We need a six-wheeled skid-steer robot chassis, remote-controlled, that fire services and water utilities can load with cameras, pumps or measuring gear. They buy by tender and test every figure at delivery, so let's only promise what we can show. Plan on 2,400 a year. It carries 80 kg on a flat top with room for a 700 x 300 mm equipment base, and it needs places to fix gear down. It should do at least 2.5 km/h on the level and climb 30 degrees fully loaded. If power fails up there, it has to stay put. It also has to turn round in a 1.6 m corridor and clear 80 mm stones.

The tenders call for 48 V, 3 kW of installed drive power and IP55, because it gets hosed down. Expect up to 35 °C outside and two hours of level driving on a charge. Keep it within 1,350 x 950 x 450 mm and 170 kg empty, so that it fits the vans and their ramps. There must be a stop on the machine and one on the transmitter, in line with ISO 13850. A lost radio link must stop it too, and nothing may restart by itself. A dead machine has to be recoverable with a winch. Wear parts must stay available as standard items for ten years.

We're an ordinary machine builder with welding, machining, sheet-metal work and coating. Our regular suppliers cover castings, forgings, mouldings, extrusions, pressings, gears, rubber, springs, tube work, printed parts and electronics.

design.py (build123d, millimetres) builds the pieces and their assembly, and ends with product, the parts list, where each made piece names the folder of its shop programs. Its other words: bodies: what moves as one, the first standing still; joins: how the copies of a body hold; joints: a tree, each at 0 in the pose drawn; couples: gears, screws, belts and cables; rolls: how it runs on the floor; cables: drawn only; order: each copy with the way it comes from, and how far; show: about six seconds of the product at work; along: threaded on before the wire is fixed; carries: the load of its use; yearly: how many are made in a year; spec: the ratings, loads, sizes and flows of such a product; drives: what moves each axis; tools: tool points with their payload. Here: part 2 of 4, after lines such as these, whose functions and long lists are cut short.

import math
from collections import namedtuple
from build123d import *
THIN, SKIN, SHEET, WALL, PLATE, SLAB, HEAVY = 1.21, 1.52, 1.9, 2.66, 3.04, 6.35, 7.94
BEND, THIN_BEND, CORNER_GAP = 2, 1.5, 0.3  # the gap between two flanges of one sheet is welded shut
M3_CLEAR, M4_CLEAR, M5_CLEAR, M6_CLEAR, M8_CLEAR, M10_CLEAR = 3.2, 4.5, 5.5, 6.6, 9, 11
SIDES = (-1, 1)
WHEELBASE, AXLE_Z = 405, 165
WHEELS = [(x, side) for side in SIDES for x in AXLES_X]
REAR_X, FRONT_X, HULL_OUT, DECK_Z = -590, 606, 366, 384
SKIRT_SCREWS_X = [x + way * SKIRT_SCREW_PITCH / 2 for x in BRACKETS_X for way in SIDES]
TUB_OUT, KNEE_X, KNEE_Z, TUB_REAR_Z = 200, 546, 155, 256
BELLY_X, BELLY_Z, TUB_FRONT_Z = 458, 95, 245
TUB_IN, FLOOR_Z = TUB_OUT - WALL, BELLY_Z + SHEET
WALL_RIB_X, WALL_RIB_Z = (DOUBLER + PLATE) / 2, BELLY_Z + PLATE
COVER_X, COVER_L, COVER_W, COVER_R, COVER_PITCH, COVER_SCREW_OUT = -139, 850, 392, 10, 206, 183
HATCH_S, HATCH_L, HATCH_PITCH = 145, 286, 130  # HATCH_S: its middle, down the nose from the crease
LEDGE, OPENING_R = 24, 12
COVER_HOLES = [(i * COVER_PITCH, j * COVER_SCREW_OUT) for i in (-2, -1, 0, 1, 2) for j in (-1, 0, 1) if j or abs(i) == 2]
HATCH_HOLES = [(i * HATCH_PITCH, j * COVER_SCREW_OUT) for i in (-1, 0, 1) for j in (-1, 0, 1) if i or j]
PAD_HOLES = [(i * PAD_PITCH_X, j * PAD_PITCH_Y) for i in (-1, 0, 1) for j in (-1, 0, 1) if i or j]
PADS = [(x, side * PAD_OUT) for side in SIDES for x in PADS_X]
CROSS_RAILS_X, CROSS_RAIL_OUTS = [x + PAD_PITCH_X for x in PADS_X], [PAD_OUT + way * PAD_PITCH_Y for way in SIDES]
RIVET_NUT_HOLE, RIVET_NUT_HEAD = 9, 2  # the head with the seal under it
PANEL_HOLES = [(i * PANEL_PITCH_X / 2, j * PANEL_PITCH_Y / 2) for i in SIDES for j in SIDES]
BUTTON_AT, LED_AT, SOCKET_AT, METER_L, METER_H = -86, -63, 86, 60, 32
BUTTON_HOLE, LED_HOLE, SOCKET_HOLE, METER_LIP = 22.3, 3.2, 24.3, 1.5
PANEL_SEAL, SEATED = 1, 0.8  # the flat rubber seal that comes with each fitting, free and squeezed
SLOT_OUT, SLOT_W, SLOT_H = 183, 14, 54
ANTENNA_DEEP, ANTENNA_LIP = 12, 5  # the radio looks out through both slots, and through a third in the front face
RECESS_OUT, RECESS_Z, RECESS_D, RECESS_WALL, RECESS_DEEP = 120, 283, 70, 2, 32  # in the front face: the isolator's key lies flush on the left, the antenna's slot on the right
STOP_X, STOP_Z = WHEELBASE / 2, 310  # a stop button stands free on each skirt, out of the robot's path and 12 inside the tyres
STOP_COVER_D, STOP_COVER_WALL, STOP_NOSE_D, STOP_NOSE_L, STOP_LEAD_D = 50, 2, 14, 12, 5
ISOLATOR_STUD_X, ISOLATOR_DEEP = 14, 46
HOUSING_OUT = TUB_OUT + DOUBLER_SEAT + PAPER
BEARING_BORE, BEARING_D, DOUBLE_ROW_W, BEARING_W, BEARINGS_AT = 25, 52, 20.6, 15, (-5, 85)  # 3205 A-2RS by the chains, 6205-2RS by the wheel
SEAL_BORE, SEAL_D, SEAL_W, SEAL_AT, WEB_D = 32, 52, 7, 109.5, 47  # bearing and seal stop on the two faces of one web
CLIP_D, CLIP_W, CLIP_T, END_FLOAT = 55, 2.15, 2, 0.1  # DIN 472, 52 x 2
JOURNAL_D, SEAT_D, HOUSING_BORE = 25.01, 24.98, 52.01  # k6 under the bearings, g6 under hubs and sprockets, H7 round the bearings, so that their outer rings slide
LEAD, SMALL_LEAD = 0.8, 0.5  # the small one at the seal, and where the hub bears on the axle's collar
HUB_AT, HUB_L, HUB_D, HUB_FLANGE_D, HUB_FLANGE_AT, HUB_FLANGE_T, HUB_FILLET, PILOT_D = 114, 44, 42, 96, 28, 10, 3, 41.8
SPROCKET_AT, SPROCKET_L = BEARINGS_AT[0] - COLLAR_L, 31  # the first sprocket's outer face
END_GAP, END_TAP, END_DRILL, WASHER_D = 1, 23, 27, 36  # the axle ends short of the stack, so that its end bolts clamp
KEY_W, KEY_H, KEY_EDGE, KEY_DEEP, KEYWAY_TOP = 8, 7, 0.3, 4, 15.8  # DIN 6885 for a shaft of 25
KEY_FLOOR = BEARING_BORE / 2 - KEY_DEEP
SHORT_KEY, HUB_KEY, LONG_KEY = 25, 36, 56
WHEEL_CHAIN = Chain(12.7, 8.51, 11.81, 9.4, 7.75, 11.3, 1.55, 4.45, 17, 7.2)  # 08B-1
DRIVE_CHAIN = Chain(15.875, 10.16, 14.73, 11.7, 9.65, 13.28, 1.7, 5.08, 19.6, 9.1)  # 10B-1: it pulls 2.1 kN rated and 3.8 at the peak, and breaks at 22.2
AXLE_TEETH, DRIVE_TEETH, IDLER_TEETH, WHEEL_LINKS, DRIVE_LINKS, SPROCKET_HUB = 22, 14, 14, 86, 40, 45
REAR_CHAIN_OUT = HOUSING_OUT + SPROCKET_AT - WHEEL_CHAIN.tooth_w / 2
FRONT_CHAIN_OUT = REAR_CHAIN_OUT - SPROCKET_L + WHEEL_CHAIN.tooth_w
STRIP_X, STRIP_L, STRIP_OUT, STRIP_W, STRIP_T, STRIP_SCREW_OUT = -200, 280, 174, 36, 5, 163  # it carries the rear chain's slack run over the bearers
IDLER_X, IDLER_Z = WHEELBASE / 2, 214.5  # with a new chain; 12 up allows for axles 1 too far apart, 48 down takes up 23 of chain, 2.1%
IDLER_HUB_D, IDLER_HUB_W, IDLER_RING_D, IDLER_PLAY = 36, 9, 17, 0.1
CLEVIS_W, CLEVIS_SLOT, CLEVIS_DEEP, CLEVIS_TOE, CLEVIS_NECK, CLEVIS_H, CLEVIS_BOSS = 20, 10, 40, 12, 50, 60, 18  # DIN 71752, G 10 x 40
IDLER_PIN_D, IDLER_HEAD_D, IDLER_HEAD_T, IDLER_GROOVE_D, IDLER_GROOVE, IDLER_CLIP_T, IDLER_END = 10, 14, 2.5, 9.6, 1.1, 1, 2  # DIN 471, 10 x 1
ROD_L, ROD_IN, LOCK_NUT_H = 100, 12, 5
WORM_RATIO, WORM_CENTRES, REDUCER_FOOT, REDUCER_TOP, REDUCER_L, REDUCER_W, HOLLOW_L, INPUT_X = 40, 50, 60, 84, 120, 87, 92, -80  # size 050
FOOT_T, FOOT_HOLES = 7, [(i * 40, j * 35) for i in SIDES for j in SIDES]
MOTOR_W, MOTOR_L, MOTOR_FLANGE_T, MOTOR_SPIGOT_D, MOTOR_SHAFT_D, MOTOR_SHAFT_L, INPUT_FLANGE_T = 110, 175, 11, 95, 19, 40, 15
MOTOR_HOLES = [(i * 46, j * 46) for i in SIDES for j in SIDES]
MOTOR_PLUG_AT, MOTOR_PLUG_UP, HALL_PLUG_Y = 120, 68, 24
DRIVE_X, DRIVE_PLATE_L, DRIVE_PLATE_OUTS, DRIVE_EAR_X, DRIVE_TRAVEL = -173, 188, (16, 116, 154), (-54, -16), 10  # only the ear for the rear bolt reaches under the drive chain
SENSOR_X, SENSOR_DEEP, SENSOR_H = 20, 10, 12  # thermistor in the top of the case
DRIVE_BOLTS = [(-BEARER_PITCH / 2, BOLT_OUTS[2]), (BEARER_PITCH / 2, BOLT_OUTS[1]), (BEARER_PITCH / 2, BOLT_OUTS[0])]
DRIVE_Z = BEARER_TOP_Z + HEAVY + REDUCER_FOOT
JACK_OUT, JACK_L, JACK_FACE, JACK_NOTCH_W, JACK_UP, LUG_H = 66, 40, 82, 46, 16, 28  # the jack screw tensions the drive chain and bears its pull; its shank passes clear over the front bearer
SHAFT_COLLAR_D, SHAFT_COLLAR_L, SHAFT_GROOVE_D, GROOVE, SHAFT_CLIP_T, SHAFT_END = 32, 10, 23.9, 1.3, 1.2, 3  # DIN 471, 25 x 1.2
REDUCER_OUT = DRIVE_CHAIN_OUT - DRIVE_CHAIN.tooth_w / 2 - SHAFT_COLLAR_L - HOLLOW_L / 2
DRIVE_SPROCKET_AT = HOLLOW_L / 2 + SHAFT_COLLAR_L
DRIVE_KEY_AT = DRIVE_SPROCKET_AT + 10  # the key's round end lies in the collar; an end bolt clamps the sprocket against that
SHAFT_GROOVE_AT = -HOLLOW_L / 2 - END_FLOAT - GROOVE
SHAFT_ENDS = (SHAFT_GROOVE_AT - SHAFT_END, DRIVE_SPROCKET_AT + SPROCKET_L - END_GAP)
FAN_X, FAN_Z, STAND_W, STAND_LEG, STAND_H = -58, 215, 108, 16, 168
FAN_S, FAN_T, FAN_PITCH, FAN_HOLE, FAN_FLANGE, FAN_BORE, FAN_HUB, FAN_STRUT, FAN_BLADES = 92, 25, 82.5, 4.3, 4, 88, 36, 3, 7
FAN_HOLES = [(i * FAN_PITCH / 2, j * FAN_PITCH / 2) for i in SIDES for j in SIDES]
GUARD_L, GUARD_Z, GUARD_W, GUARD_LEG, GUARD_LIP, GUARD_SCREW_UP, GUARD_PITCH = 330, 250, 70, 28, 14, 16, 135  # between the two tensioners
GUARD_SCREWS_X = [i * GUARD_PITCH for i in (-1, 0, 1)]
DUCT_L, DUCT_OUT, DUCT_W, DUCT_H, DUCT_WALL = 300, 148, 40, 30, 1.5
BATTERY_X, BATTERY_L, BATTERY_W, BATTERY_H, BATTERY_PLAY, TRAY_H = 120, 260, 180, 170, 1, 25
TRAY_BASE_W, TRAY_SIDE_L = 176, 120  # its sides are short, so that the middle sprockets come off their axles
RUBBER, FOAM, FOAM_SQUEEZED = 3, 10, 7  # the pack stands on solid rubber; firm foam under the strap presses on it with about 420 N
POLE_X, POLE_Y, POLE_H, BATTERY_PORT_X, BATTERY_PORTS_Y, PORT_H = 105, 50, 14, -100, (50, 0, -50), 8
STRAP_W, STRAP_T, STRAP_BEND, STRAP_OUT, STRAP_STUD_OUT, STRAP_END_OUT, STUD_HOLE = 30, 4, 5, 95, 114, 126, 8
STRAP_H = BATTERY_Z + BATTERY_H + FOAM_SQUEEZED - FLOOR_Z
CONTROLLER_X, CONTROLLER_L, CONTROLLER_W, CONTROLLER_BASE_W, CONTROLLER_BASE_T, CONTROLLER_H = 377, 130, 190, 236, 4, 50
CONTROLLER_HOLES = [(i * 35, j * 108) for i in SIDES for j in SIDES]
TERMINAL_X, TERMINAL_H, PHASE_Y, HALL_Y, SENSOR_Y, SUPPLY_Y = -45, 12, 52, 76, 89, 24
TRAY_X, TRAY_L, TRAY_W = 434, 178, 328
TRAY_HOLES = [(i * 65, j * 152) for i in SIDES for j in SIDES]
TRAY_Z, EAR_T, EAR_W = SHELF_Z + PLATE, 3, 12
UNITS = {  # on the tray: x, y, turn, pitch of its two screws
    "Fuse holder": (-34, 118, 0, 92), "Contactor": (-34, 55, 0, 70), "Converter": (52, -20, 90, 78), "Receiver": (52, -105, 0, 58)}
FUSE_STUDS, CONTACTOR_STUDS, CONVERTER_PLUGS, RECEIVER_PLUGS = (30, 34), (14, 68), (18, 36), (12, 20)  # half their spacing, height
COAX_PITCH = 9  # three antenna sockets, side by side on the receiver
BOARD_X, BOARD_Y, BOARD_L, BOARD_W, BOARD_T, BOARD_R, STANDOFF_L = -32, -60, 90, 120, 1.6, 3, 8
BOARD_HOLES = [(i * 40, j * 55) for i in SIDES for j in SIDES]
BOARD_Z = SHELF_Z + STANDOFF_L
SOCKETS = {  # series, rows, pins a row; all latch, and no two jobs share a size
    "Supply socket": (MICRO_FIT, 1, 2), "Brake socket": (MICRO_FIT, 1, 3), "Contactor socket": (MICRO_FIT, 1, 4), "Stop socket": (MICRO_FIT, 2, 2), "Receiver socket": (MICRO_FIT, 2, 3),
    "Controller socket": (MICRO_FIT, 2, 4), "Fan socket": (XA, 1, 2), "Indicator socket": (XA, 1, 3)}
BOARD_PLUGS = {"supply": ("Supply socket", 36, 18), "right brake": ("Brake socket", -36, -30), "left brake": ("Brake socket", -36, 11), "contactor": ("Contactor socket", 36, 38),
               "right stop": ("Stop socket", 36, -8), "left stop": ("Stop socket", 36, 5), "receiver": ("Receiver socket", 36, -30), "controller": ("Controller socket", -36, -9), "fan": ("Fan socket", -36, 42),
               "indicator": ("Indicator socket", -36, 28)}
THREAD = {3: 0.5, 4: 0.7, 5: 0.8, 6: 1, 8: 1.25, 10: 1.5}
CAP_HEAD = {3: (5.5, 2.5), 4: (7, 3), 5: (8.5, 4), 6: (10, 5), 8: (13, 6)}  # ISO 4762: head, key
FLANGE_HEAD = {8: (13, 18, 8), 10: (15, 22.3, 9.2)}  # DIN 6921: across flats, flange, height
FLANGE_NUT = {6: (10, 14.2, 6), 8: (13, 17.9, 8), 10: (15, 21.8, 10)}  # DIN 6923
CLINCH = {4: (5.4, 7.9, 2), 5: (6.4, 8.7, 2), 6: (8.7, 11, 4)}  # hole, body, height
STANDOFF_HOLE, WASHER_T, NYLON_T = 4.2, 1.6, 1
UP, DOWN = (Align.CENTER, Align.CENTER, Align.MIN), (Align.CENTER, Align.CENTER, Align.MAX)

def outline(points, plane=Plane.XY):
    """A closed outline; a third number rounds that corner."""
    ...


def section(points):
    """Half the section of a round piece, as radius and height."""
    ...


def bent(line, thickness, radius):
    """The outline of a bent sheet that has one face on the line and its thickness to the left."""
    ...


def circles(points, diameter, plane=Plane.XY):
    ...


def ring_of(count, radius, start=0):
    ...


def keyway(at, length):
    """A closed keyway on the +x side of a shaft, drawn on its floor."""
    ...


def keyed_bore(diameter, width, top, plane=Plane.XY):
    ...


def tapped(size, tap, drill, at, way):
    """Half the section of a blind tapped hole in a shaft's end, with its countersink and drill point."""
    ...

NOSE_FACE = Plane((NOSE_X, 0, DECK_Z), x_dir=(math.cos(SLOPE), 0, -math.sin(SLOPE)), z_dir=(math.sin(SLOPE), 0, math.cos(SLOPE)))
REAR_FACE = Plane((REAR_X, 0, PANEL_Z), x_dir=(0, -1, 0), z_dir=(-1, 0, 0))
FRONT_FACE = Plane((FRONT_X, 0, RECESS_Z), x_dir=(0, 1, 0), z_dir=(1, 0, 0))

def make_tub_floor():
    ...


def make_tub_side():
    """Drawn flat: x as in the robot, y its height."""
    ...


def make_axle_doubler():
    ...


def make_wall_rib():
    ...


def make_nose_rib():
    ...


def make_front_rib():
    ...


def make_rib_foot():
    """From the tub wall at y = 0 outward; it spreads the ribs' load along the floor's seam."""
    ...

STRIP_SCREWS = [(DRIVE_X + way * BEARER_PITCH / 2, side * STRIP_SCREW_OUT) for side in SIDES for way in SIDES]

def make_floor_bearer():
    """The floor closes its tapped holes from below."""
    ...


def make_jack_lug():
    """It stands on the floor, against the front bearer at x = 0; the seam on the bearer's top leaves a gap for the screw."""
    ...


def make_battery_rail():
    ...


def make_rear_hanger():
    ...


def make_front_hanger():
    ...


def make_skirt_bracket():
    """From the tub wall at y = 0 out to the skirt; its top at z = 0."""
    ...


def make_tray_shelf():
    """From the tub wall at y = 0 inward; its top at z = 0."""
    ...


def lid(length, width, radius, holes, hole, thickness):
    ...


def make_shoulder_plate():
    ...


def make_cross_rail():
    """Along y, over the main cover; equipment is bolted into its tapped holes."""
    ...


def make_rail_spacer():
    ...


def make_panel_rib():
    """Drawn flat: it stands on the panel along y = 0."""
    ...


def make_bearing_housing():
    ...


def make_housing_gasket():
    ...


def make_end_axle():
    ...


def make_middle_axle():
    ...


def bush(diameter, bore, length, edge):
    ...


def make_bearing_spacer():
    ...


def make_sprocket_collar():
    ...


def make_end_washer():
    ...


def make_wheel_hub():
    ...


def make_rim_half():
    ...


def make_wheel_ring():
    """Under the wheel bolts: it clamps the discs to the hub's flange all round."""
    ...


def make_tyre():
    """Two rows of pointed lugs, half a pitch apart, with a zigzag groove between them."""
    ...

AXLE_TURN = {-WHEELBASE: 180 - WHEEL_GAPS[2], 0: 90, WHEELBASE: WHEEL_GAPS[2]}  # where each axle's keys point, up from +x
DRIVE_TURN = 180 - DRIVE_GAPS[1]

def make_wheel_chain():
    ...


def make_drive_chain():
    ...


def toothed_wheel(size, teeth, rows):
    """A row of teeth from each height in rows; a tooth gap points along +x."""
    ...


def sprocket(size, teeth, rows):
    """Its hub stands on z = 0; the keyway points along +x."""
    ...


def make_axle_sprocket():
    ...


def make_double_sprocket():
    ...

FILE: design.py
def make_middle_sprocket():
    return sprocket(DRIVE_CHAIN, AXLE_TEETH, [0])


def make_drive_sprocket():
    return sprocket(DRIVE_CHAIN, DRIVE_TEETH, [0])


def make_wear_strip():
    """x as in the robot, y from its middle plane; turned over for the right side."""
    with BuildPart() as strip:
        with BuildSketch():
            with Locations((STRIP_X, STRIP_OUT)):
                RectangleRounded(STRIP_L, STRIP_W, 6)
            with Locations(*[p for p in STRIP_SCREWS if p[1] > 0]):
                Circle(M5_CLEAR / 2, mode=Mode.SUBTRACT)
        extrude(amount=STRIP_T)
    return strip.part


# Tensioner, about the middle of its idler, whose axis is z

def make_idler_sprocket():
    """With its bearing's outer ring."""
    with BuildPart() as idler:
        add(toothed_wheel(WHEEL_CHAIN, IDLER_TEETH, [-WHEEL_CHAIN.tooth_w / 2]))
        Cylinder(IDLER_HUB_D / 2, IDLER_HUB_W)
        Hole(IDLER_RING_D / 2 + IDLER_PLAY)
    return idler.part


def make_idler_ring():
    with BuildPart() as ring:
        Cylinder(IDLER_RING_D / 2, CLEVIS_SLOT - IDLER_PLAY)
        Hole(IDLER_PIN_D / 2)
    return ring.part


def make_tension_pin():
    """Its head on +z."""
    pin, head, groove, face = (IDLER_PIN_D - IDLER_PLAY / 2) / 2, IDLER_HEAD_D / 2, IDLER_GROOVE_D / 2, CLEVIS_W / 2
    clip = -face - IDLER_PLAY - IDLER_GROOVE
    with BuildPart() as part:
        revolve(section([(0, face + IDLER_HEAD_T), (head, face + IDLER_HEAD_T), (head, face), (pin, face), (pin, clip + IDLER_GROOVE), (groove, clip + IDLER_GROOVE), (groove, clip), (pin, clip),
                         (pin, clip - IDLER_END + LEAD), (pin - LEAD, clip - IDLER_END), (0, clip - IDLER_END)]), Axis.Z)
    return part.part


def make_clevis():
    """Upright: the pin lies along y, and the M10 thread points up."""
    with BuildPart() as clevis:
        half = CLEVIS_W / 2
        extrude(outline([(-half, -CLEVIS_TOE, half - 1), (half, -CLEVIS_TOE, half - 1), (half, CLEVIS_NECK), (-half, CLEVIS_NECK)], Plane.XZ), half, both=True)
        Cylinder(CLEVIS_BOSS / 2, CLEVIS_H, align=UP)
        Box(2 * CLEVIS_W, CLEVIS_SLOT, 2 * CLEVIS_DEEP, mode=Mode.SUBTRACT)
        extrude(circles([(0, 0)], IDLER_PIN_D, Plane.XZ), half, both=True, mode=Mode.SUBTRACT)
        extrude(circles([(0, 0)], 10, Plane.XY.offset(CLEVIS_DEEP)), CLEVIS_H, mode=Mode.SUBTRACT)  # M10
    return clevis.part


# Drive unit

def make_drive_plate():
    """x from the reducer's output, y from the robot's middle plane; turned over for the right side. It leads the reducer's heat to bearers and floor."""
    x, (inner, outer, ear) = DRIVE_PLATE_L / 2, DRIVE_PLATE_OUTS
    with BuildPart() as plate:
        with BuildSketch():
            add(outline([(-x, inner, 8), (x, inner, 6), (x, outer, 6), (DRIVE_EAR_X[1], outer, 20), (DRIVE_EAR_X[0], ear, 12), (-x, ear, 8)]))
            with Locations((JACK_FACE, JACK_OUT)):
                RectangleRounded(DRIVE_PLATE_L, JACK_NOTCH_W, 4, align=(Align.MIN, Align.CENTER), mode=Mode.SUBTRACT)
            with Locations(*DRIVE_BOLTS):
                SlotCenterToCenter(DRIVE_TRAVEL, M8_CLEAR, mode=Mode.SUBTRACT)
            with Locations((0, REDUCER_OUT)):
                with Locations(*FOOT_HOLES):
                    Circle(M8_CLEAR / 2, mode=Mode.SUBTRACT)
        extrude(amount=HEAVY)
    return plate.part


def make_output_shaft():
    """z from the middle of the reducer, outward."""
    seat, groove, collar, clip, (start, end) = SEAT_D / 2, SHAFT_GROOVE_D / 2, SHAFT_COLLAR_D / 2, SHAFT_GROOVE_AT, SHAFT_ENDS
    with BuildPart() as shaft:
        revolve(section([(0, start), (seat - LEAD, start), (seat, start + LEAD), (seat, clip), (groove, clip), (groove, clip + GROOVE), (seat, clip + GROOVE), (seat, HOLLOW_L / 2), (collar, HOLLOW_L / 2),
                         (collar, DRIVE_SPROCKET_AT), (seat, DRIVE_SPROCKET_AT), (seat, end - LEAD), (seat - LEAD, end), (0, end)]), Axis.Z)
        revolve(tapped(10, END_TAP, END_DRILL, end, -1), Axis.Z, mode=Mode.SUBTRACT)
        for at, length in ((0, LONG_KEY), (DRIVE_KEY_AT, HUB_KEY)):
            extrude(keyway(at, length), collar, mode=Mode.SUBTRACT)
    return shaft.part


INPUT_FACE = Plane((INPUT_X, 0, WORM_CENTRES), x_dir=(0, 0, 1), z_dir=(-1, 0, 0))  # the motor stands on it; its x points up


def make_reducer_case():
    """Output along y, motor toward -x."""
    inward = INPUT_FACE.offset(-INPUT_FLANGE_T)
    with BuildPart() as case:
        Cylinder(50, REDUCER_W - 10, rotation=(90, 0, 0))
        Cylinder(35, REDUCER_W, rotation=(90, 0, 0))  # side spigots
        with Locations((0, 0, -REDUCER_FOOT)):
            Box(REDUCER_L, REDUCER_W, FOOT_T, align=UP)
            Box(REDUCER_L - 4, 40, REDUCER_FOOT + REDUCER_TOP, align=UP)
        with Locations((0, 0, REDUCER_TOP)):
            Box(REDUCER_L, REDUCER_W, FOOT_T, align=DOWN)
        with Locations(*[(0, 0, WORM_CENTRES + k * 9) for k in (0, 1, 2)]):
            Box(REDUCER_L, 72, 3)  # cooling fins
        extrude(circles([(0, 0)], 60, inward), INPUT_X + INPUT_FLANGE_T - REDUCER_L / 2)
        with BuildSketch(INPUT_FACE):
            RectangleRounded(MOTOR_W, MOTOR_W, 8)
            with Locations(*MOTOR_HOLES):
                Circle(4, mode=Mode.SUBTRACT)  # M8
        extrude(amount=-INPUT_FLANGE_T)
        extrude(circles([(0, 0)], MOTOR_SPIGOT_D + 0.1, INPUT_FACE), -4, mode=Mode.SUBTRACT)
        extrude(circles([(0, 0)], 28.1, INPUT_FACE), -15, mode=Mode.SUBTRACT)  # oil seal
        extrude(circles([(0, 0)], 30.1, inward), -115, mode=Mode.SUBTRACT)
        Cylinder(44, 56, rotation=(90, 0, 0), mode=Mode.SUBTRACT)
        Cylinder(20.05, REDUCER_W, rotation=(90, 0, 0), mode=Mode.SUBTRACT)
        extrude(circles(FOOT_HOLES, 8.5, Plane.XY.offset(-REDUCER_FOOT)), FOOT_T, mode=Mode.SUBTRACT)
        extrude(circles([(SENSOR_X, 0)], 6, Plane.XY.offset(REDUCER_TOP)), -SENSOR_DEEP, mode=Mode.SUBTRACT)  # M6
    return case.part


def make_reducer_sensor():
    with BuildPart() as sensor:
        with BuildSketch():
            RegularPolygon(5, 6, major_radius=False)
        extrude(amount=SENSOR_H / 2)
        revolve(section([(0, SENSOR_H), (3, SENSOR_H), *shank(6, SENSOR_DEEP - 2)]), Axis.Z)
    return sensor.part


def make_fan_frame():
    """It draws in at z = 0; the struts that carry its motor lie at the outlet."""
    with BuildPart() as frame:
        with BuildSketch(Plane.XY, Plane.XY.offset(FAN_T - FAN_FLANGE)):
            RectangleRounded(FAN_S, FAN_S, 4)
        extrude(amount=FAN_FLANGE)
        Cylinder(FAN_S / 2 - 0.2, FAN_T, align=UP)
        Hole(FAN_BORE / 2)
        with BuildSketch(Plane.XY.offset(FAN_T)):
            Circle(FAN_HUB / 2)
            for turn in (0, 90):
                Rectangle(FAN_BORE + 1, 4, rotation=turn)
        extrude(amount=-FAN_STRUT)
        extrude(circles(FAN_HOLES, FAN_HOLE), FAN_T, mode=Mode.SUBTRACT)
    return frame.part


def make_fan_rotor():
    low, high = 1, FAN_T - FAN_STRUT - 0.4
    with BuildPart() as rotor:
        with PolarLocations(0, FAN_BLADES):
            with Locations(Pos(FAN_HUB / 4, 0, (low + high) / 2) * Rot(45, 0, 0)):
                Box(FAN_BORE / 2 - FAN_HUB / 4 - 2.5, 22, 1.2, align=(Align.MIN, Align.CENTER, Align.CENTER))
        extrude(circles([(0, 0)], FAN_HUB, Plane.XY.offset(low)), high - low)
    return rotor.part


def make_worm():
    """From the motor's flange, toward -z; its thread isn't drawn."""
    with BuildPart() as worm:
        revolve(section([(0, -5), (14, -5), (14, -15.1), (15, -15.1), (15, -48), (11.8, -50), (11.8, -114), (15, -116), (15, -129.9), (0, -129.9)]), Axis.Z)
        extrude(keyed_bore(MOTOR_SHAFT_D, 6, 12.3), -MOTOR_SHAFT_L - 2, mode=Mode.SUBTRACT)
    return worm.part


def make_worm_wheel():
    """With the hollow output shaft; its teeth aren't drawn."""
    with BuildPart() as wheel:
        Cylinder(20, HOLLOW_L)
        Cylinder(37.8, 24)
        Cylinder(26, 55.8)
        extrude(keyed_bore(BEARING_BORE, KEY_W, KEYWAY_TOP), HOLLOW_L, both=True, mode=Mode.SUBTRACT)
    return wheel.part


def make_motor_stator():
    """Its flange on z = 0, the body toward +z, the plugs on +x."""
    with BuildPart() as motor:
        with BuildSketch():
            RectangleRounded(MOTOR_W, MOTOR_W, 8)
        extrude(amount=MOTOR_L)
        with BuildSketch(Plane.XY.offset(MOTOR_FLANGE_T)):  # room for the screws and their key
            with Locations(*[(1.15 * x, 1.15 * y) for x, y in MOTOR_HOLES]):
                RectangleRounded(32, 32, 8)
        extrude(amount=MOTOR_L, mode=Mode.SUBTRACT)
        Cylinder(MOTOR_SPIGOT_D / 2, 3, align=DOWN)
        with Locations((MOTOR_W / 2, 0, MOTOR_PLUG_AT + 10)):
            Box(26, 66, 34, align=(Align.MIN, Align.CENTER, Align.MIN))
        extrude(circles([(MOTOR_PLUG_UP, 0)], 22, Plane.XY.offset(MOTOR_PLUG_AT)), 10)  # phase plug
        extrude(circles([(MOTOR_PLUG_UP, way * HALL_PLUG_Y) for way in SIDES], 12, Plane.XY.offset(MOTOR_PLUG_AT)), 10)  # Hall plug, on either hand
        extrude(circles(MOTOR_HOLES, M8_CLEAR), MOTOR_FLANGE_T, mode=Mode.SUBTRACT)
        revolve(section([(0, -3), (10.05, -3), (10.05, 20), (31, 20), (31, MOTOR_L - 30), (10.05, MOTOR_L - 30), (10.05, MOTOR_L), (0, MOTOR_L)]), Axis.Z, mode=Mode.SUBTRACT)
        extrude(circles(BRAKE_SCREWS, 4, Plane.XY.offset(MOTOR_L)), -12, mode=Mode.SUBTRACT)  # M4
    return motor.part


def make_motor_rotor():
    nose, tail = MOTOR_SHAFT_D / 2, BRAKE_BORE / 2
    with BuildPart() as rotor:
        revolve(section([(0, -MOTOR_SHAFT_L), (nose - 1, -MOTOR_SHAFT_L), (nose, 1 - MOTOR_SHAFT_L), (nose, -3), (10, -3), (10, 20.1), (30.5, 20.1), (30.5, MOTOR_L - 30.1), (10, MOTOR_L - 30.1),
                         (10, MOTOR_L), (tail, MOTOR_L), (tail, MOTOR_L + 20), (0, MOTOR_L + 20)]), Axis.Z)
        for start, length, width, top in ((3 - MOTOR_SHAFT_L, 30, 6, 12), (MOTOR_L + 2, 16, 5, 9)):  # keys
            with Locations((0, 0, start)):
                Box(top, width, length, align=(Align.MIN, Align.CENTER, Align.MIN))
    return rotor.part


# Guards, battery and electrics

def make_chain_guard():
    """From the tub wall at y = 0 inward; its top at z = 0."""
    with BuildPart() as guard:
        extrude(outline(bent([(0, GUARD_LEG), (0, -THIN), (THIN - GUARD_W, -THIN), (THIN - GUARD_W, -GUARD_LIP)][::-1], THIN, THIN_BEND), Plane.YZ), GUARD_L / 2, both=True)
        extrude(circles([(x, GUARD_SCREW_UP) for x in GUARD_SCREWS_X], CLINCH[5][0], Plane.XZ), THIN, mode=Mode.SUBTRACT)
    return guard.part


def make_cable_duct():
    with BuildPart() as duct:
        Box(DUCT_L, DUCT_W, DUCT_H, align=UP)
        with Locations((0, 0, DUCT_WALL)):
            Box(DUCT_L, DUCT_W - 2 * DUCT_WALL, DUCT_H, align=UP, mode=Mode.SUBTRACT)
        with Locations((0, 0, DUCT_H / 3)):
            with GridLocations(30, 0, DUCT_L // 30 - 1, 1):
                Box(8, DUCT_W, DUCT_H, align=UP, mode=Mode.SUBTRACT)
    return duct.part


def make_battery_tray():
    x, y = BATTERY_L / 2 + BATTERY_PLAY + THIN, BATTERY_W / 2 + BATTERY_PLAY + THIN
    with BuildPart() as tray:
        extrude(outline(bent([(-x, TRAY_H), (-x, 0), (x, 0), (x, TRAY_H)], THIN, THIN_BEND), Plane.XZ), TRAY_BASE_W / 2, both=True)
        extrude(outline(bent([(-y, TRAY_H), (-y, 0), (y, 0), (y, TRAY_H)], THIN, THIN_BEND), Plane.YZ), TRAY_SIDE_L / 2, both=True)
    return tray.part


def make_battery_pad():
    with BuildPart() as pad:
        with BuildSketch():
            RectangleRounded(BATTERY_L - 6, BATTERY_W - 6, 6)
            RectangleRounded(BATTERY_L - 60, BATTERY_W - 60, OPENING_R, mode=Mode.SUBTRACT)
        extrude(amount=RUBBER)
    return pad.part


def make_strap_pad():
    with BuildPart() as pad:
        with BuildSketch():
            RectangleRounded(STRAP_W - 4, BATTERY_W - 20, 4)
        extrude(amount=FOAM)
    return pad.part


def make_battery_strap():
    """Flat bar; its feet on the floor at z = 0."""
    half = [(STRAP_OUT, STRAP_H), (STRAP_OUT, 0), (STRAP_END_OUT, 0)]
    with BuildPart() as strap:
        extrude(outline(bent([(-y, z) for y, z in half[::-1]] + half, STRAP_T, STRAP_BEND), Plane.YZ), STRAP_W / 2, both=True)
        extrude(circles([(0, side * STRAP_STUD_OUT) for side in SIDES], STUD_HOLE), STRAP_T, mode=Mode.SUBTRACT)
    return strap.part


def make_battery():
    with BuildPart() as battery:
        Box(BATTERY_L, BATTERY_W, BATTERY_H, align=UP)
        fillet(battery.edges().filter_by(Axis.Z), 8)
        chamfer(battery.edges().group_by(Axis.Z)[-1], 3)
        top = Plane.XY.offset(BATTERY_H)
        extrude(circles([(POLE_X, side * POLE_Y) for side in SIDES], 22, top), POLE_H)  # M8 poles under their boots
        extrude(circles([(BATTERY_PORT_X, y) for y in BATTERY_PORTS_Y], 16, top), PORT_H)  # plugs: switch, meter, charge
        with BuildSketch(Plane.YZ.offset(-60)):  # handle
            with Locations((0, BATTERY_H)):
                RectangleRounded(120, 56, 14)
                RectangleRounded(100, 40, 8, mode=Mode.SUBTRACT)
        extrude(amount=8, both=True)
    return battery.part


def make_heat_plate():
    return lid(CONTROLLER_L, CONTROLLER_BASE_W + 8, 6, CONTROLLER_HOLES, STUD_HOLE, SLAB)


def make_controller():
    with BuildPart() as controller:
        add(lid(CONTROLLER_L, CONTROLLER_BASE_W, 4, CONTROLLER_HOLES, M6_CLEAR, CONTROLLER_BASE_T))
        Box(CONTROLLER_L, CONTROLLER_W, CONTROLLER_H, align=UP)
        top = Plane.XY.offset(CONTROLLER_H)
        with BuildSketch(top):
            with Locations((20, 0)):
                with GridLocations(0, 12, 1, 15):
                    Rectangle(CONTROLLER_L - 40, 3)  # fins
            for y, diameter in ((PHASE_Y, 24), (HALL_Y, 14), (SENSOR_Y, 8), (SUPPLY_Y, 18), (0, 14)):
                with Locations((TERMINAL_X, y), (TERMINAL_X, -y)):
                    Circle(diameter / 2)
        extrude(amount=TERMINAL_H)
    return controller.part


def unit_point(name, along):
    """A point on the tray, along a unit's own x."""
    x, y, turn, _ = UNITS[name]
    return x + along * math.cos(math.radians(turn)), y + along * math.sin(math.radians(turn))


UNIT_SCREWS = [unit_point(name, way * UNITS[name][3] / 2) for name in UNITS for way in SIDES]
BOARD_SCREWS = [(BOARD_X + x, BOARD_Y + y) for x, y in BOARD_HOLES]


def make_electrical_tray():
    with BuildPart() as tray:
        add(lid(TRAY_L, TRAY_W, 8, TRAY_HOLES, M5_CLEAR, PLATE))
        extrude(circles(UNIT_SCREWS, CLINCH[4][0]), PLATE, mode=Mode.SUBTRACT)
        extrude(circles(BOARD_SCREWS, STANDOFF_HOLE), PLATE, mode=Mode.SUBTRACT)
    return tray.part


def make_interlock_board():
    return lid(BOARD_L, BOARD_W, BOARD_R, BOARD_HOLES, M3_CLEAR, BOARD_T)


def board_socket(series, rows, pins):
    """With its plug latched in; the pins lie along y."""
    length, width = (pins - 1) * series.pitch + series.ends, series.row_w + (rows - 1) * series.pitch
    with BuildPart() as socket:
        Box(width, length, series.socket_h, align=UP)
        Box(width - 0.6, length - 2.8, series.plug_h, align=UP)
        with Locations((width / 2, 0, series.socket_h / 2)):
            Box(0.8 * series.pitch, 1.2 * series.pitch, series.plug_h - series.socket_h / 2 - 1, align=UP)  # latch
    return socket.part


def unit(name, size, corner, terminals, terminal_d):
    """A bought box with two ears and two terminals on top."""
    pitch, (apart, high) = UNITS[name][3], terminals
    with BuildPart() as part:
        add(lid(pitch + EAR_W, EAR_W + 4, 4, [(-pitch / 2, 0), (pitch / 2, 0)], M4_CLEAR, EAR_T))
        with BuildSketch():
            RectangleRounded(size[0], size[1], corner)
        extrude(amount=size[2])
        extrude(circles([(-apart, 0), (apart, 0)], terminal_d), high)
    return part.part


def make_fuse_holder():
    with BuildPart() as holder:
        add(unit("Fuse holder", (80, 30, 20), 4, FUSE_STUDS, 16))
        Box(36, 20, 28, align=UP)  # the fuse link
    return holder.part


def make_contactor():
    with BuildPart() as contactor:
        add(unit("Contactor", (56, 54, 56), 24, CONTACTOR_STUDS, 16))
        with Locations((0, -30, 0)):
            Box(14, 12, 24, align=UP)  # coil plug
    return contactor.part


def make_converter():
    with BuildPart() as converter:
        add(unit("Converter", (64, 64, 24), 4, CONVERTER_PLUGS, 12))
        with Locations(*[(0, y, 0) for y in (-27, -20, -13, 13, 20, 27)]):
            Box(60, 2.5, 32, align=UP)  # fins
    return converter.part


def make_receiver():
    with BuildPart() as receiver:
        add(unit("Receiver", (44, 28, 14), 3, RECEIVER_PLUGS, 7))
        extrude(circles([(RECEIVER_PLUGS[0], way * COAX_PITCH) for way in SIDES], 7), RECEIVER_PLUGS[1])
    return receiver.part


# Fittings in the hull's faces: each seats on z = 0, with its body toward -z

def make_power_button():
    with BuildPart() as button:
        revolve(section([(0, 2.5), (8.5, 2.5), (8.5, 1.5), (9, 1.5), (9, 2.2), (11.5, 2.2), (12.5, 1), (12.5, 0), (11, 0), (11, -16), (9, -16), (9, -30), (0, -30)]), Axis.Z)
        with Locations((0, 0, -30)):
            Box(14, 8, 7, align=DOWN)  # plug
    return button.part


def make_charge_socket():
    """With its rubber cap shut."""
    with BuildPart() as socket:
        revolve(section([(0, 10), (15, 10, 2.5), (15, 4), (17.5, 3), (17.5, 0), (12, 0), (12, -16), (10, -16), (10, -30), (0, -30)]), Axis.Z)
        with Locations((18, 0, 5)):
            Box(14, 13, 3, align=UP)  # finger tab
        with Locations((0, 17, 0)):
            Box(12, 7, 8, align=UP)  # hinge
    return socket.part


def make_battery_meter():
    length, height = METER_L - 2 * METER_LIP - 0.3, METER_H - 2 * METER_LIP - 0.3
    with BuildPart() as meter:
        with BuildSketch():
            RectangleRounded(METER_L, METER_H, 1.5)
        extrude(amount=2)
        with Locations((0, 0, 2)):
            Box(METER_L - 10, METER_H - 8, 0.8, mode=Mode.SUBTRACT)  # window
        Box(length - 8, height, 22, align=DOWN)
        for way in SIDES:  # spring arms, whose barbs catch behind the panel
            arm = [(-5, -20), (0, -20), (0, -9), (0.7, -SHEET - SEATED), (0, -SHEET - SEATED), (0, -0.5), (-1.2, -0.5), (-1.2, -18.5), (-5, -18.5)]
            extrude(outline([(way * (length / 2 + x), z) for x, z in arm], Plane.XZ), 6, both=True)
    return meter.part


def make_meter_seal():
    with BuildPart() as seal:
        with BuildSketch():
            RectangleRounded(METER_L, METER_H, 1.5)
            Rectangle(METER_L - 2 * METER_LIP, METER_H - 2 * METER_LIP, mode=Mode.SUBTRACT)
        extrude(amount=PANEL_SEAL)
    return seal.part


def panel_seal(diameter, bore):
    return bush(diameter, bore, PANEL_SEAL, 0)


def make_indicator():
    with BuildPart() as led:
        revolve(section([(0, 0), (1.9, 0), (1.9, 1), (1.5, 1), (1.5, 5.2, 1.4), (0, 5.2)]), Axis.Z)
        with GridLocations(2.5, 0, 2, 1):
            Box(0.5, 0.5, 4, align=DOWN)
    return led.part


def make_antenna():
    """Stuck on behind a slot, which its nose fills."""
    with BuildPart() as antenna:
        with BuildSketch():
            RectangleRounded(SLOT_W + 2 * ANTENNA_LIP, SLOT_H + 2 * ANTENNA_LIP, 3)
        extrude(amount=-ANTENNA_DEEP)
        with BuildSketch():
            RectangleRounded(SLOT_W - 0.6, SLOT_H - 0.6, 1.5)
        extrude(amount=SKIN - 0.4)
    return antenna.part


def make_isolator():
    """It goes through its panel from behind."""
    with BuildPart() as isolator:
        revolve(section([(0, 2), (5.05, 2), (5.05, 14), (11, 14), (11, -SHEET), (26, -SHEET, 2), (26, -32, 4), (0, -32)]), Axis.Z)
        extrude(circles([(way * ISOLATOR_STUD_X, 0) for way in SIDES], 16, Plane.XY.offset(-ISOLATOR_DEEP)), 15)  # M10 studs under their boots
    return isolator.part


def make_isolator_key():
    with BuildPart() as key:
        revolve(section([(0, 2.1), (5, 2.1), (5, 14.1), (11, 14.1), (11, 19, 2), (0, 19)]), Axis.Z)
        with BuildSketch(Plane.XY.offset(17)):
            SlotOverall(40, 8, rotation=90)
        extrude(amount=16)
    return key.part


def make_gland():
    with BuildPart() as gland:
        with BuildSketch():
            RegularPolygon(7.5, 6, major_radius=False)
        extrude(amount=3.5)
        revolve(section([(0, -8), (6, -8), (6, 5.5), (8.3, 5.5), (8.3, 22, 4), (0, 22)]), Axis.Z)
        Hole(STOP_LEAD_D / 2)
    return gland.part


def make_vent():
    with BuildPart() as vent:
        revolve(section([(0, 7), (8.5, 7, 1.5), (8.5, 0), (6, 0), (6, -10), (3.5, -10), (3.5, 5), (0, 5)]), Axis.Z)
    return vent.part


def panel_nut(thread, flats):
    return hex_nut(thread, flats, 4)


# Catalogue units: the holding brake and the stop button

BRAKE_OD = 87  # coil body's diameter
BRAKE_L = 36.3  # length from the mounting face
BRAKE_PCD = 72  # circle of the three mounting screws
BRAKE_HOLE = 4.3  # hole for a mounting screw
BRAKE_SLEEVE = 8  # diameter of the spacer sleeves round the screws
BRAKE_FLANGE = 0  # thickness of the steel flange on z = 0; 0 if the disc rubs on the machine's own face
BRAKE_DISC = 6  # friction disc's thickness
BRAKE_PLATE = 5  # armature plate's thickness
BRAKE_GAP = 0.2  # air gap when braked
BRAKE_BORE = 14  # hub's bore, H7
BRAKE_KEY = 5  # keyway's width
BRAKE_KH = 2.3  # keyway's depth in the hub
BRAKE_HUB = 24  # hub's outer diameter
BRAKE_HL = 18  # hub's length
BRAKE_WIRE = 1.6  # lead's outer diameter


def brake_helper(d, low, high):
    """Upright round bars where the three screws pass."""
    with BuildPart() as bars:
        with Locations(*[(BRAKE_PCD / 2 * math.cos(math.radians(a)), BRAKE_PCD / 2 * math.sin(math.radians(a)), (low + high) / 2) for a in (90, 210, 330)]):
            Cylinder(d / 2, high - low)
    return bars.part


def make_brake_body():
    low = BRAKE_FLANGE + BRAKE_DISC + BRAKE_PLATE + BRAKE_GAP
    with BuildPart() as body:
        with Locations((0, 0, (low + BRAKE_L) / 2)):
            Cylinder(BRAKE_OD / 2, BRAKE_L - low)
        chamfer(body.edges().group_by(Axis.Z)[-1], 0.01 * BRAKE_OD)
        with Locations((0, 0, BRAKE_L)):
            Cylinder(BRAKE_PCD * 0.36, 1.6, mode=Mode.SUBTRACT)  # shallow recess on the back
        add(brake_helper(BRAKE_SLEEVE, 0, low + 1))
        if BRAKE_FLANGE:
            with Locations((0, 0, BRAKE_FLANGE / 2)):
                Cylinder(BRAKE_OD / 2, BRAKE_FLANGE)
        with Locations((0, 0, BRAKE_L / 2)):
            Cylinder(BRAKE_HUB / 2 + 0.5, BRAKE_L, mode=Mode.SUBTRACT)
        add(brake_helper(BRAKE_HOLE, 0, BRAKE_L), mode=Mode.SUBTRACT)
        with Locations((0, -BRAKE_OD / 2, low + 0.3 * (BRAKE_L - low))):
            Box(2 * BRAKE_WIRE + 1, 6, BRAKE_WIRE + 1, mode=Mode.SUBTRACT)  # where the leads come out
    return body.part


def make_brake_plate():
    low = BRAKE_FLANGE + BRAKE_DISC
    with BuildPart() as plate:
        with Locations((0, 0, low + BRAKE_PLATE / 2)):
            Cylinder(BRAKE_OD / 2 - 0.5, BRAKE_PLATE)
            Cylinder(BRAKE_HUB / 2 + 0.5, BRAKE_PLATE, mode=Mode.SUBTRACT)
        add(brake_helper(BRAKE_SLEEVE + 0.4, low, low + BRAKE_PLATE), mode=Mode.SUBTRACT)  # it slides on the sleeves
    return plate.part


def make_brake_rotor():
    with BuildPart() as rotor:
        with Locations((0, 0, BRAKE_FLANGE + BRAKE_DISC / 2)):
            Cylinder((BRAKE_PCD - BRAKE_SLEEVE) / 2 - 1, BRAKE_DISC)
        with Locations((0, 0, BRAKE_FLANGE + BRAKE_HL / 2)):
            Cylinder(BRAKE_HUB / 2, BRAKE_HL)
            Cylinder(BRAKE_BORE / 2, BRAKE_HL, mode=Mode.SUBTRACT)
            Box(BRAKE_KEY, BRAKE_BORE / 2 + BRAKE_KH, BRAKE_HL, align=(Align.CENTER, Align.MIN, Align.CENTER), mode=Mode.SUBTRACT)
    return rotor.part


def make_brake_leads():
    low = BRAKE_FLANGE + BRAKE_DISC + BRAKE_PLATE + BRAKE_GAP
    with BuildPart() as leads:  # the first 15 mm of about 300
        with Locations(*[Location((x, -BRAKE_OD / 2 - 6, low + 0.3 * (BRAKE_L - low)), (90, 0, 0)) for x in (-0.55 * BRAKE_WIRE, 0.55 * BRAKE_WIRE)]):
            Cylinder(BRAKE_WIRE / 2, 17.5)
    return leads.part


STOP_D = 22  # threaded body in the hole
STOP_COLLAR = 29.5  # collar diameter
STOP_COLLAR_H = 11  # collar height
STOP_HEAD = 40  # mushroom head diameter
STOP_HEAD_H = 19  # head height
STOP_RISE = 39  # head's top above the panel, without a key
STOP_TRAVEL = 5  # travel to the latch
STOP_KEY_D = 0  # lock barrel in the head, 0 for twist release
STOP_PANEL = 2  # panel thickness that it is drawn for
STOP_MAX_PANEL = 5  # thickest panel
STOP_NUT = 29  # fixing ring diameter
STOP_NUT_H = 6  # fixing ring height
STOP_DEEP = 47  # depth behind the panel's front, without solder tabs
STOP_BLOCK_W = 10  # width of one contact block
STOP_BLOCK_L = 38  # length of the contact blocks
STOP_BLOCKS = 2  # contact blocks side by side
STOP_SCREW = 5.5  # head of a terminal screw, turned from behind (0: solder tabs)
STOP_TERM_W = 0  # solder tab's width (0: screw terminals)
STOP_TERM_T = 0  # solder tab's thickness
STOP_TERM_L = 0  # solder tab's length


def make_stop_body():
    with BuildPart() as body:
        Cylinder(STOP_COLLAR / 2, STOP_COLLAR_H, align=(Align.CENTER, Align.CENTER, Align.MIN))
        fillet(body.edges().group_by(Axis.Z)[-1], 1.2)
        Cylinder(STOP_D / 2, STOP_MAX_PANEL + STOP_NUT_H + 2, rotation=(180, 0, 0), align=(Align.CENTER, Align.CENTER, Align.MIN))
        with Locations((0, 0, STOP_COLLAR_H)):
            Cylinder(0.41 * STOP_D + 0.15, 2 * STOP_TRAVEL + 2, mode=Mode.SUBTRACT)  # the head's stem slides here
    return body.part


def make_stop_head():
    with BuildPart() as head:
        with Locations((0, 0, STOP_RISE - STOP_HEAD_H / 2)):
            Cylinder(STOP_HEAD / 2, STOP_HEAD_H)
        fillet(head.edges().group_by(Axis.Z)[-1], 0.5 * STOP_HEAD_H)
        fillet(head.edges().group_by(Axis.Z)[0], 1.5)
        with Locations((0, 0, STOP_COLLAR_H - 0.8)):
            Cylinder(0.41 * STOP_D, STOP_RISE - STOP_COLLAR_H - 2, align=(Align.CENTER, Align.CENTER, Align.MIN))
        if STOP_KEY_D:
            with Locations((0, 0, STOP_RISE - 1)):
                Cylinder(STOP_KEY_D / 2, 5, align=(Align.CENTER, Align.CENTER, Align.MIN))
            with Locations((0, 0, STOP_RISE + 4)):
                Box(2, 0.55 * STOP_KEY_D, 6, mode=Mode.SUBTRACT)  # keyway
        else:
            with BuildSketch(Plane.XY.offset(STOP_RISE)):  # arrows that show the way to turn
                for a in (0, 120, 240):
                    SlotArc(CenterArc((0, 0), 0.19 * STOP_HEAD, a, 60), 0.035 * STOP_HEAD)
                    with Locations(Location((0.19 * STOP_HEAD * math.cos(math.radians(a)), 0.19 * STOP_HEAD * math.sin(math.radians(a)), 0), (0, 0, a + 30))):
                        RegularPolygon(0.07 * STOP_HEAD, 3)
            extrude(amount=-0.7, mode=Mode.SUBTRACT)
    return head.part


def make_stop_nut():
    with BuildPart() as nut:
        with Locations((0, 0, -STOP_PANEL - STOP_NUT_H / 2)):
            Cylinder(STOP_NUT / 2, STOP_NUT_H)
            with PolarLocations(STOP_NUT / 2, 12):
                Cylinder(0.05 * STOP_NUT, STOP_NUT_H, mode=Mode.SUBTRACT)
            Cylinder(STOP_D / 2, STOP_NUT_H, mode=Mode.SUBTRACT)
    return nut.part


def make_stop_contacts():
    top = -STOP_MAX_PANEL - STOP_NUT_H - 2
    with BuildPart() as contacts:
        with Locations((0, 0, top - 3)):
            Box(STOP_COLLAR, STOP_COLLAR, 6)  # coupling on the body's end
        fillet(contacts.edges().filter_by(Axis.Z), 2)
        with Locations((0, 0, (top - 6 - STOP_DEEP) / 2)):
            with GridLocations(STOP_BLOCK_W, 0, STOP_BLOCKS, 1):
                Box(STOP_BLOCK_W - 0.3, STOP_BLOCK_L, STOP_DEEP + top - 6)
        if STOP_SCREW:
            with GridLocations(STOP_BLOCK_W, STOP_BLOCK_L, STOP_BLOCKS, 2):
                with Locations((0, 0, 8 - STOP_DEEP)):
                    Box(4.5, 12, 4.5, mode=Mode.SUBTRACT)  # the wire goes in at the block's end
            with GridLocations(STOP_BLOCK_W, STOP_BLOCK_L - 10, STOP_BLOCKS, 2):
                with Locations((0, 0, -STOP_DEEP)):
                    Cylinder(STOP_SCREW / 2 + 0.5, 6, mode=Mode.SUBTRACT)
                with Locations((0, 0, 2.2 - STOP_DEEP)):
                    Cylinder(STOP_SCREW / 2, 2.4)  # terminal screw, sunk
                with Locations((0, 0, 1 - STOP_DEEP)):
                    Box(STOP_SCREW, 1, 1.6, mode=Mode.SUBTRACT)
        else:
            with Locations((0, 0, -STOP_DEEP - STOP_TERM_L / 2)):
                with GridLocations(STOP_BLOCK_W, STOP_BLOCK_L - 1.6 * STOP_TERM_W, STOP_BLOCKS, 2):
                    Box(STOP_TERM_W, STOP_TERM_T, STOP_TERM_L)
    return contacts.part


def make_stop_cover():
    """It latches on the contact blocks, and seals against the back of the skirt."""
    outside, inside, mouth, back = STOP_COVER_D / 2, STOP_COVER_D / 2 - STOP_COVER_WALL, -SKIN - SEATED, -STOP_DEEP - STOP_COVER_WALL
    with BuildPart() as cover:
        revolve(section([(inside, mouth), (outside, mouth), (outside, back, 3), (STOP_NOSE_D / 2, back), (STOP_NOSE_D / 2, back - STOP_NOSE_L), (STOP_LEAD_D / 2, back - STOP_NOSE_L),
                         (STOP_LEAD_D / 2, -STOP_DEEP), (inside, -STOP_DEEP)]), Axis.Z)
    return cover.part


BRAKE_SCREWS = ring_of(3, BRAKE_PCD / 2, 60)


# Standard parts

def shank(size, length):
    tip = 0.6 * THREAD[size]
    return [(size / 2, 0), (size / 2, tip - length), (size / 2 - tip, -length), (0, -length)]


def cap_screw(size, length):
    head, key = CAP_HEAD[size]
    with BuildPart() as screw:
        revolve(section([(0, size), (head / 2 - size / 10, size), (head / 2, 0.9 * size), (head / 2, 0), *shank(size, length)]), Axis.Z)
        with BuildSketch(Plane.XY.offset(size)):
            RegularPolygon(key / 2, 6, major_radius=False)
        extrude(amount=-0.55 * size, mode=Mode.SUBTRACT)
    return screw.part


def button_screw(length):
    """ISO 7380, M5."""
    with BuildPart() as screw:
        revolve(section([(0, 2.75), (2, 2.75), (3.6, 1.9, 5), (4.75, 0.4), (4.75, 0), *shank(5, length)]), Axis.Z)
        with BuildSketch(Plane.XY.offset(2.75)):
            RegularPolygon(1.5, 6, major_radius=False)
        extrude(amount=-1.6, mode=Mode.SUBTRACT)
    return screw.part

def flanged_hexagon(size, length=0):
    """A flange bolt, or without a length a flange nut."""
    flats, flange, height = (FLANGE_HEAD if length else FLANGE_NUT)[size]
    with BuildPart() as part:
        with BuildSketch():
            RegularPolygon(flats / 2, 6, major_radius=False)
        extrude(amount=height)
        revolve(section([(0, 2.3), (flats / 2 - 0.1, 2.3), (flange / 2, 1.2), (flange / 2, 0), *(shank(size, length) if length else [(0, 0)])]), Axis.Z)
        if not length:
            Hole(size / 2)
    return part.part


def make_rivet_nut():
    with BuildPart() as nut:
        revolve(section([(3.6, RIVET_NUT_HEAD), (6.5, RIVET_NUT_HEAD), (6.5, 0), (RIVET_NUT_HOLE / 2, 0), (RIVET_NUT_HOLE / 2, -18), (4, -19), (0, -19), (0, -17.5), (3, -17.5), (3, -7), (3.6, -7)]), Axis.Z)
    return nut.part


def clinch_nut(size):
    hole, body, height = CLINCH[size]
    with BuildPart() as nut:
        revolve(section([(size / 2, -0.9), (hole / 2, -0.9), (hole / 2, 0), (body / 2, 0), (body / 2, height), (size / 2, height)]), Axis.Z)
    return nut.part


def weld_stud(length):
    """ISO 13918 PT, M6."""
    flange, neck, tip = 3.75, 2.67, 0.6
    with BuildPart() as stud:
        revolve(section([(0, 0), (flange, 0), (flange, 1), (neck, 1), (neck, 2), (3, 2), (3, length - tip), (3 - tip, length), (0, length)]), Axis.Z)
    return stud.part


def parallel_key(length):
    """DIN 6885 A."""
    with BuildPart() as key:
        with BuildSketch():
            SlotOverall(length, KEY_W)
        extrude(amount=KEY_H)
        chamfer(key.edges().filter_by(Plane.XY), KEY_EDGE)
    return key.part


def circlip(groove, width, thickness, lug):
    """DIN 471 on a shaft; with a negative width, DIN 472 in a bore."""
    r, way = groove / 2, math.copysign(1, width)
    eyes = ring_of(1, r + way * lug / 2, -90 - math.degrees(0.9 * lug / r)) + ring_of(1, r + way * lug / 2, -90 + math.degrees(0.9 * lug / r))
    with BuildPart() as ring:
        with BuildSketch():
            Circle(max(r, r + width))
            Circle(min(r, r + width), mode=Mode.SUBTRACT)
            with Locations(*eyes):
                Circle(0.47 * lug)
                Circle(0.2 * lug, mode=Mode.SUBTRACT)
            Rectangle(0.7 * lug, groove, align=(Align.CENTER, Align.MAX), mode=Mode.SUBTRACT)
        extrude(amount=thickness)
    return ring.part


def hex_nut(size, flats, height):
    """ISO 4032 and 4035."""
    with BuildPart() as nut:
        with BuildSketch():
            RegularPolygon(flats / 2, 6, major_radius=False)
            Circle(size / 2, mode=Mode.SUBTRACT)
        extrude(amount=height)
    return nut.part


def make_tension_bolt():
    with BuildPart() as rod:
        revolve(section([(0, 0), *shank(10, ROD_L)]), Axis.Z)
    return rod.part


def make_lip_seal():
    """Its air side on z = 0."""
    r, outside = SEAL_BORE / 2, SEAL_D / 2
    with BuildPart() as seal:
        revolve(section([(r, 0.3), (r + 1.5, 0), (outside - 0.6, 0), (outside, 0.7), (outside, SEAL_W - 0.7), (outside - 0.6, SEAL_W), (outside - 2.3, SEAL_W), (outside - 2.3, 2), (r + 2.1, 2),
                         (r + 2.6, SEAL_W - 0.4), (r + 1.6, SEAL_W - 0.4), (r, 5.2), (r, 4.8), (r + 1.4, 2), (r, 0.7)]), Axis.Z)
    return seal.part


# Places

def across(x, side, out, z, turn=0, way=1):
    """A frame on an axis across the robot: its z points outward (inward for way -1), its x is turned up from the robot's."""
    return Location(Plane((x, side * out, z), x_dir=(math.cos(math.radians(turn)), 0, math.sin(math.radians(turn))), z_dir=(0, side * way, 0)))


def on_housing(x, side, at, way=1):
    return across(x, side, HOUSING_OUT + at, AXLE_Z, 0, way)


def on_axle(x, side, at, way=1):
    return across(x, side, HOUSING_OUT + at, AXLE_Z, AXLE_TURN[x], way)


def on_output(side, at, way=1):
    return across(DRIVE_X, side, REDUCER_OUT + at, DRIVE_Z, DRIVE_TURN, way)


def on_reducer(side):
    return Pos(DRIVE_X, side * REDUCER_OUT, DRIVE_Z)


def on_motor(side, at=0):
    return on_reducer(side) * Location(INPUT_FACE.offset(at))


def on_brake(side):
    """Its leads point up."""
    return on_motor(side, MOTOR_L) * Rot(0, 0, 90)


def on_jack(side, x):
    return Pos(x, side * JACK_OUT, FLOOR_Z + JACK_UP) * Rot(0, 90, 0)


def idler_out(x):
    return FRONT_CHAIN_OUT if x > 0 else REAR_CHAIN_OUT


def on_idler(x, side, at=0, turn=0):
    return across(x, side, idler_out(x) + at, IDLER_Z, turn)


def on_rod(x, side, z):
    return Pos(x, side * idler_out(x), z)


def on_rib(x, side):
    return facing(x, side, TUB_OUT, WALL_RIB_Z) * Pos(PLATE / 2, 0) * Rot(0, -90, 0)


def facing(x, side, out, z):
    """For a piece that is drawn for the left side, and turned round for the right."""
    return Pos(x, side * out, z) * Rot(0, 0, 90 - 90 * side)


OVER, IN_KEYWAY = Rot(180, 0, 0), Location(Plane((KEY_FLOOR, 0, 0), x_dir=(0, 0, 1), z_dir=(1, 0, 0)))
COVER, HATCH, PANEL = Pos(COVER_X, 0, DECK_Z), Location(NOSE_FACE) * Pos(HATCH_S, 0), Location(REAR_FACE)
PANEL_FRONT = PANEL * Pos(0, 0, RIVET_NUT_HEAD + SHEET)
PANEL_SEAT = PANEL_FRONT * Pos(0, 0, SEATED)
STOP_SEATS, ISOLATOR_RECESS = [across(STOP_X, side, HULL_OUT, STOP_Z) for side in SIDES], Location(FRONT_FACE) * Pos(RECESS_OUT, 0, -SKIN - RECESS_DEEP)
STOPS, ISOLATOR = [at * Pos(0, 0, SEATED) for at in STOP_SEATS], ISOLATOR_RECESS * Pos(0, 0, -SEATED)
ANTENNAS = [*[PANEL * Pos(-side * SLOT_OUT, 0, -SKIN) for side in SIDES], Location(FRONT_FACE) * Pos(-RECESS_OUT, 0, -SKIN)]
FAN = Location(Plane((FAN_X, 0, FAN_Z), x_dir=(0, 0, 1), z_dir=(-1, 0, 0)))
TRAY = Pos(TRAY_X, 0, TRAY_Z)
LID_SCREWS = [(lid_at * Pos(*p), thickness) for lid_at, holes, thickness in ((COVER, COVER_HOLES, PLATE), (HATCH, HATCH_HOLES, PLATE), (PANEL, PANEL_HOLES, SHEET)) for p in holes]
PAD_SCREWS = [(x + i, y + j) for x, y in PADS for i, j in PAD_HOLES]
RAIL_SCREWS = [(x, side * out) for x in CROSS_RAILS_X for side in SIDES for out in CROSS_RAIL_OUTS]
FREE_POINTS = [p for p in PAD_SCREWS if p not in RAIL_SCREWS]
SKIRT_SCREWS = [(x, side) for side in SIDES for x in SKIRT_SCREWS_X]
GUARD_SCREWS = [(x, side) for side in SIDES for x in GUARD_SCREWS_X]
END_WHEELS, MIDDLE_WHEELS = [w for w in WHEELS if w[0]], [w for w in WHEELS if not w[0]]
FLOOR_STUDS = [(CONTROLLER_X + x, y) for x, y in CONTROLLER_HOLES]
STRAP_STUDS = [(BATTERY_X, side * STRAP_STUD_OUT) for side in SIDES]
BEARER_BOLTS = [(DRIVE_X + x, side * y) for side in SIDES for x, y in DRIVE_BOLTS]


def axle_end(x, side, outer, proud=0):
    """On the face of the hub, or of the last sprocket."""
    return on_axle(x, side, HUB_AT + HUB_L + proud) if outer else on_axle(x, side, SPROCKET_AT - (1 if x else 2) * SPROCKET_L - proud, -1)


def on_board(name):
    return Pos(TRAY_X + BOARD_X, BOARD_Y, BOARD_Z + BOARD_T) * Pos(*BOARD_PLUGS[name][1:])


def on_tray(name):
    x, y, turn, _ = UNITS[name]
    return TRAY * Pos(x, y) * Rot(0, 0, turn)


if __name__ == "__main__":
    tub_side, doubler, bearer, bracket, shelf = make_tub_side(), make_axle_doubler(), make_floor_bearer(), make_skirt_bracket(), make_tray_shelf()
    shoulder_plate, housing, housing_gasket, end_axle, middle_axle = make_shoulder_plate(), make_bearing_housing(), make_housing_gasket(), make_end_axle(), make_middle_axle()
    spacer, collar, end_washer, hub, rim, tyre = make_bearing_spacer(), make_sprocket_collar(), make_end_washer(), make_wheel_hub(), make_rim_half(), make_tyre()
    inner_ring, outer_ring, seal = bush(33.6, BEARING_BORE, BEARING_W, 0.6), bush(BEARING_D, 34.2, BEARING_W, 0.6), make_lip_seal()
    wide_inner_ring, wide_outer_ring, wheel_ring = bush(33.6, BEARING_BORE, DOUBLE_ROW_W, 0.6), bush(BEARING_D, 34.2, DOUBLE_ROW_W, 0.6), make_wheel_ring()
    bore_clip, shaft_clip, pin_clip = circlip(CLIP_D, -4.7, CLIP_T, 6.7), circlip(SHAFT_GROOVE_D, 3, SHAFT_CLIP_T, 4.4), circlip(IDLER_GROOVE_D, 1.8, IDLER_CLIP_T, 3.3)
    short_key, hub_key, long_key = parallel_key(SHORT_KEY), parallel_key(HUB_KEY), parallel_key(LONG_KEY)
    axle_sprocket, double_sprocket, drive_sprocket, wheel_chain, drive_chain = make_axle_sprocket(), make_double_sprocket(), make_drive_sprocket(), make_wheel_chain(), make_drive_chain()
    middle_sprocket, wear_strip, drive_plate, output_shaft, sensor = make_middle_sprocket(), make_wear_strip(), make_drive_plate(), make_output_shaft(), make_reducer_sensor()
    idler, idler_ring, tension_pin, clevis, rod, rear_hanger, front_hanger = make_idler_sprocket(), make_idler_ring(), make_tension_pin(), make_clevis(), make_tension_bolt(), make_rear_hanger(), make_front_hanger()
    case, worm, worm_wheel, stator, rotor = make_reducer_case(), make_worm(), make_worm_wheel(), make_motor_stator(), make_motor_rotor()
    brake, brake_plate, brake_rotor, brake_leads = make_brake_body(), make_brake_plate(), make_brake_rotor(), make_brake_leads()
    tall_rib, nose_rib, front_rib, rib_foot, rail, panel_rib = make_wall_rib(), make_nose_rib(), make_front_rib(), make_rib_foot(), make_battery_rail(), make_panel_rib()
    guard, duct, antenna = make_chain_guard(), make_cable_duct(), make_antenna()
    supply_socket, brake_socket, contactor_socket, stop_socket, receiver_socket, controller_socket, fan_socket, indicator_socket = (board_socket(*size) for size in SOCKETS.values())
    m3x6, m4x10, m4x45, m5x8, m6x12, m6x20, m8x25, dome = cap_screw(3, 6), cap_screw(4, 10), cap_screw(4, 45), cap_screw(5, 8), cap_screw(6, 12), cap_screw(6, 20), cap_screw(8, 25), button_screw(8)
    bolt8x16, bolt10x20, bolt10x25, strip_screw = flanged_hexagon(8, 16), flanged_hexagon(10, 20), flanged_hexagon(10, 25), button_screw(12)
    nut6, nut8, rivet_nut, clinch4, clinch5, clinch6 = flanged_hexagon(6), flanged_hexagon(8), make_rivet_nut(), clinch_nut(4), clinch_nut(5), clinch_nut(6)
    long_stud, short_stud, standoff, washer6 = weld_stud(20), weld_stud(12), bush(STANDOFF_HOLE, 3, STANDOFF_L, 0), bush(12, 6.4, WASHER_T, 0)
    lug, jack_screw, nut10, lock_nut, nut4 = make_jack_lug(), flanged_hexagon(8, JACK_L), flanged_hexagon(10), hex_nut(10, 16, LOCK_NUT_H), hex_nut(4, 7, 3.2)
    nut12, nylon_washer = panel_nut(12, 17), bush(10, 5.3, NYLON_T, 0)
    stop_seal, stop_body, stop_head, stop_nut, stop_contacts, stop_cover = panel_seal(STOP_COLLAR, STOP_D), make_stop_body(), make_stop_head(), make_stop_nut(), make_stop_contacts(), make_stop_cover()
    vent_seal, vent, gland_seal, gland = panel_seal(17, 12), make_vent(), panel_seal(15, 12), make_gland()
    cross_rail, rail_spacer, m5x35 = make_cross_rail(), make_rail_spacer(), cap_screw(5, 35)
    assembly = Compound(children=[
        Location() * make_tub_floor(),  # Tub floor-1
        *[Location(Plane.XZ.offset(offset)) * tub_side for offset in (TUB_IN, -TUB_OUT)],  # Tub side
        *[across(x, side, TUB_OUT, AXLE_Z) * doubler for x, side in WHEELS],  # Axle doubler
        *[facing(x, side, TUB_OUT, BELLY_Z) * rib_foot for x, side in WHEELS],  # Rib foot
        *[on_rib(x + way * WALL_RIB_X, side) * tall_rib for x, side in WHEELS if x <= 0 for way in SIDES],  # Wall rib
        *[on_rib(WHEELBASE - WALL_RIB_X, side) * nose_rib for side in SIDES],  # Nose rib
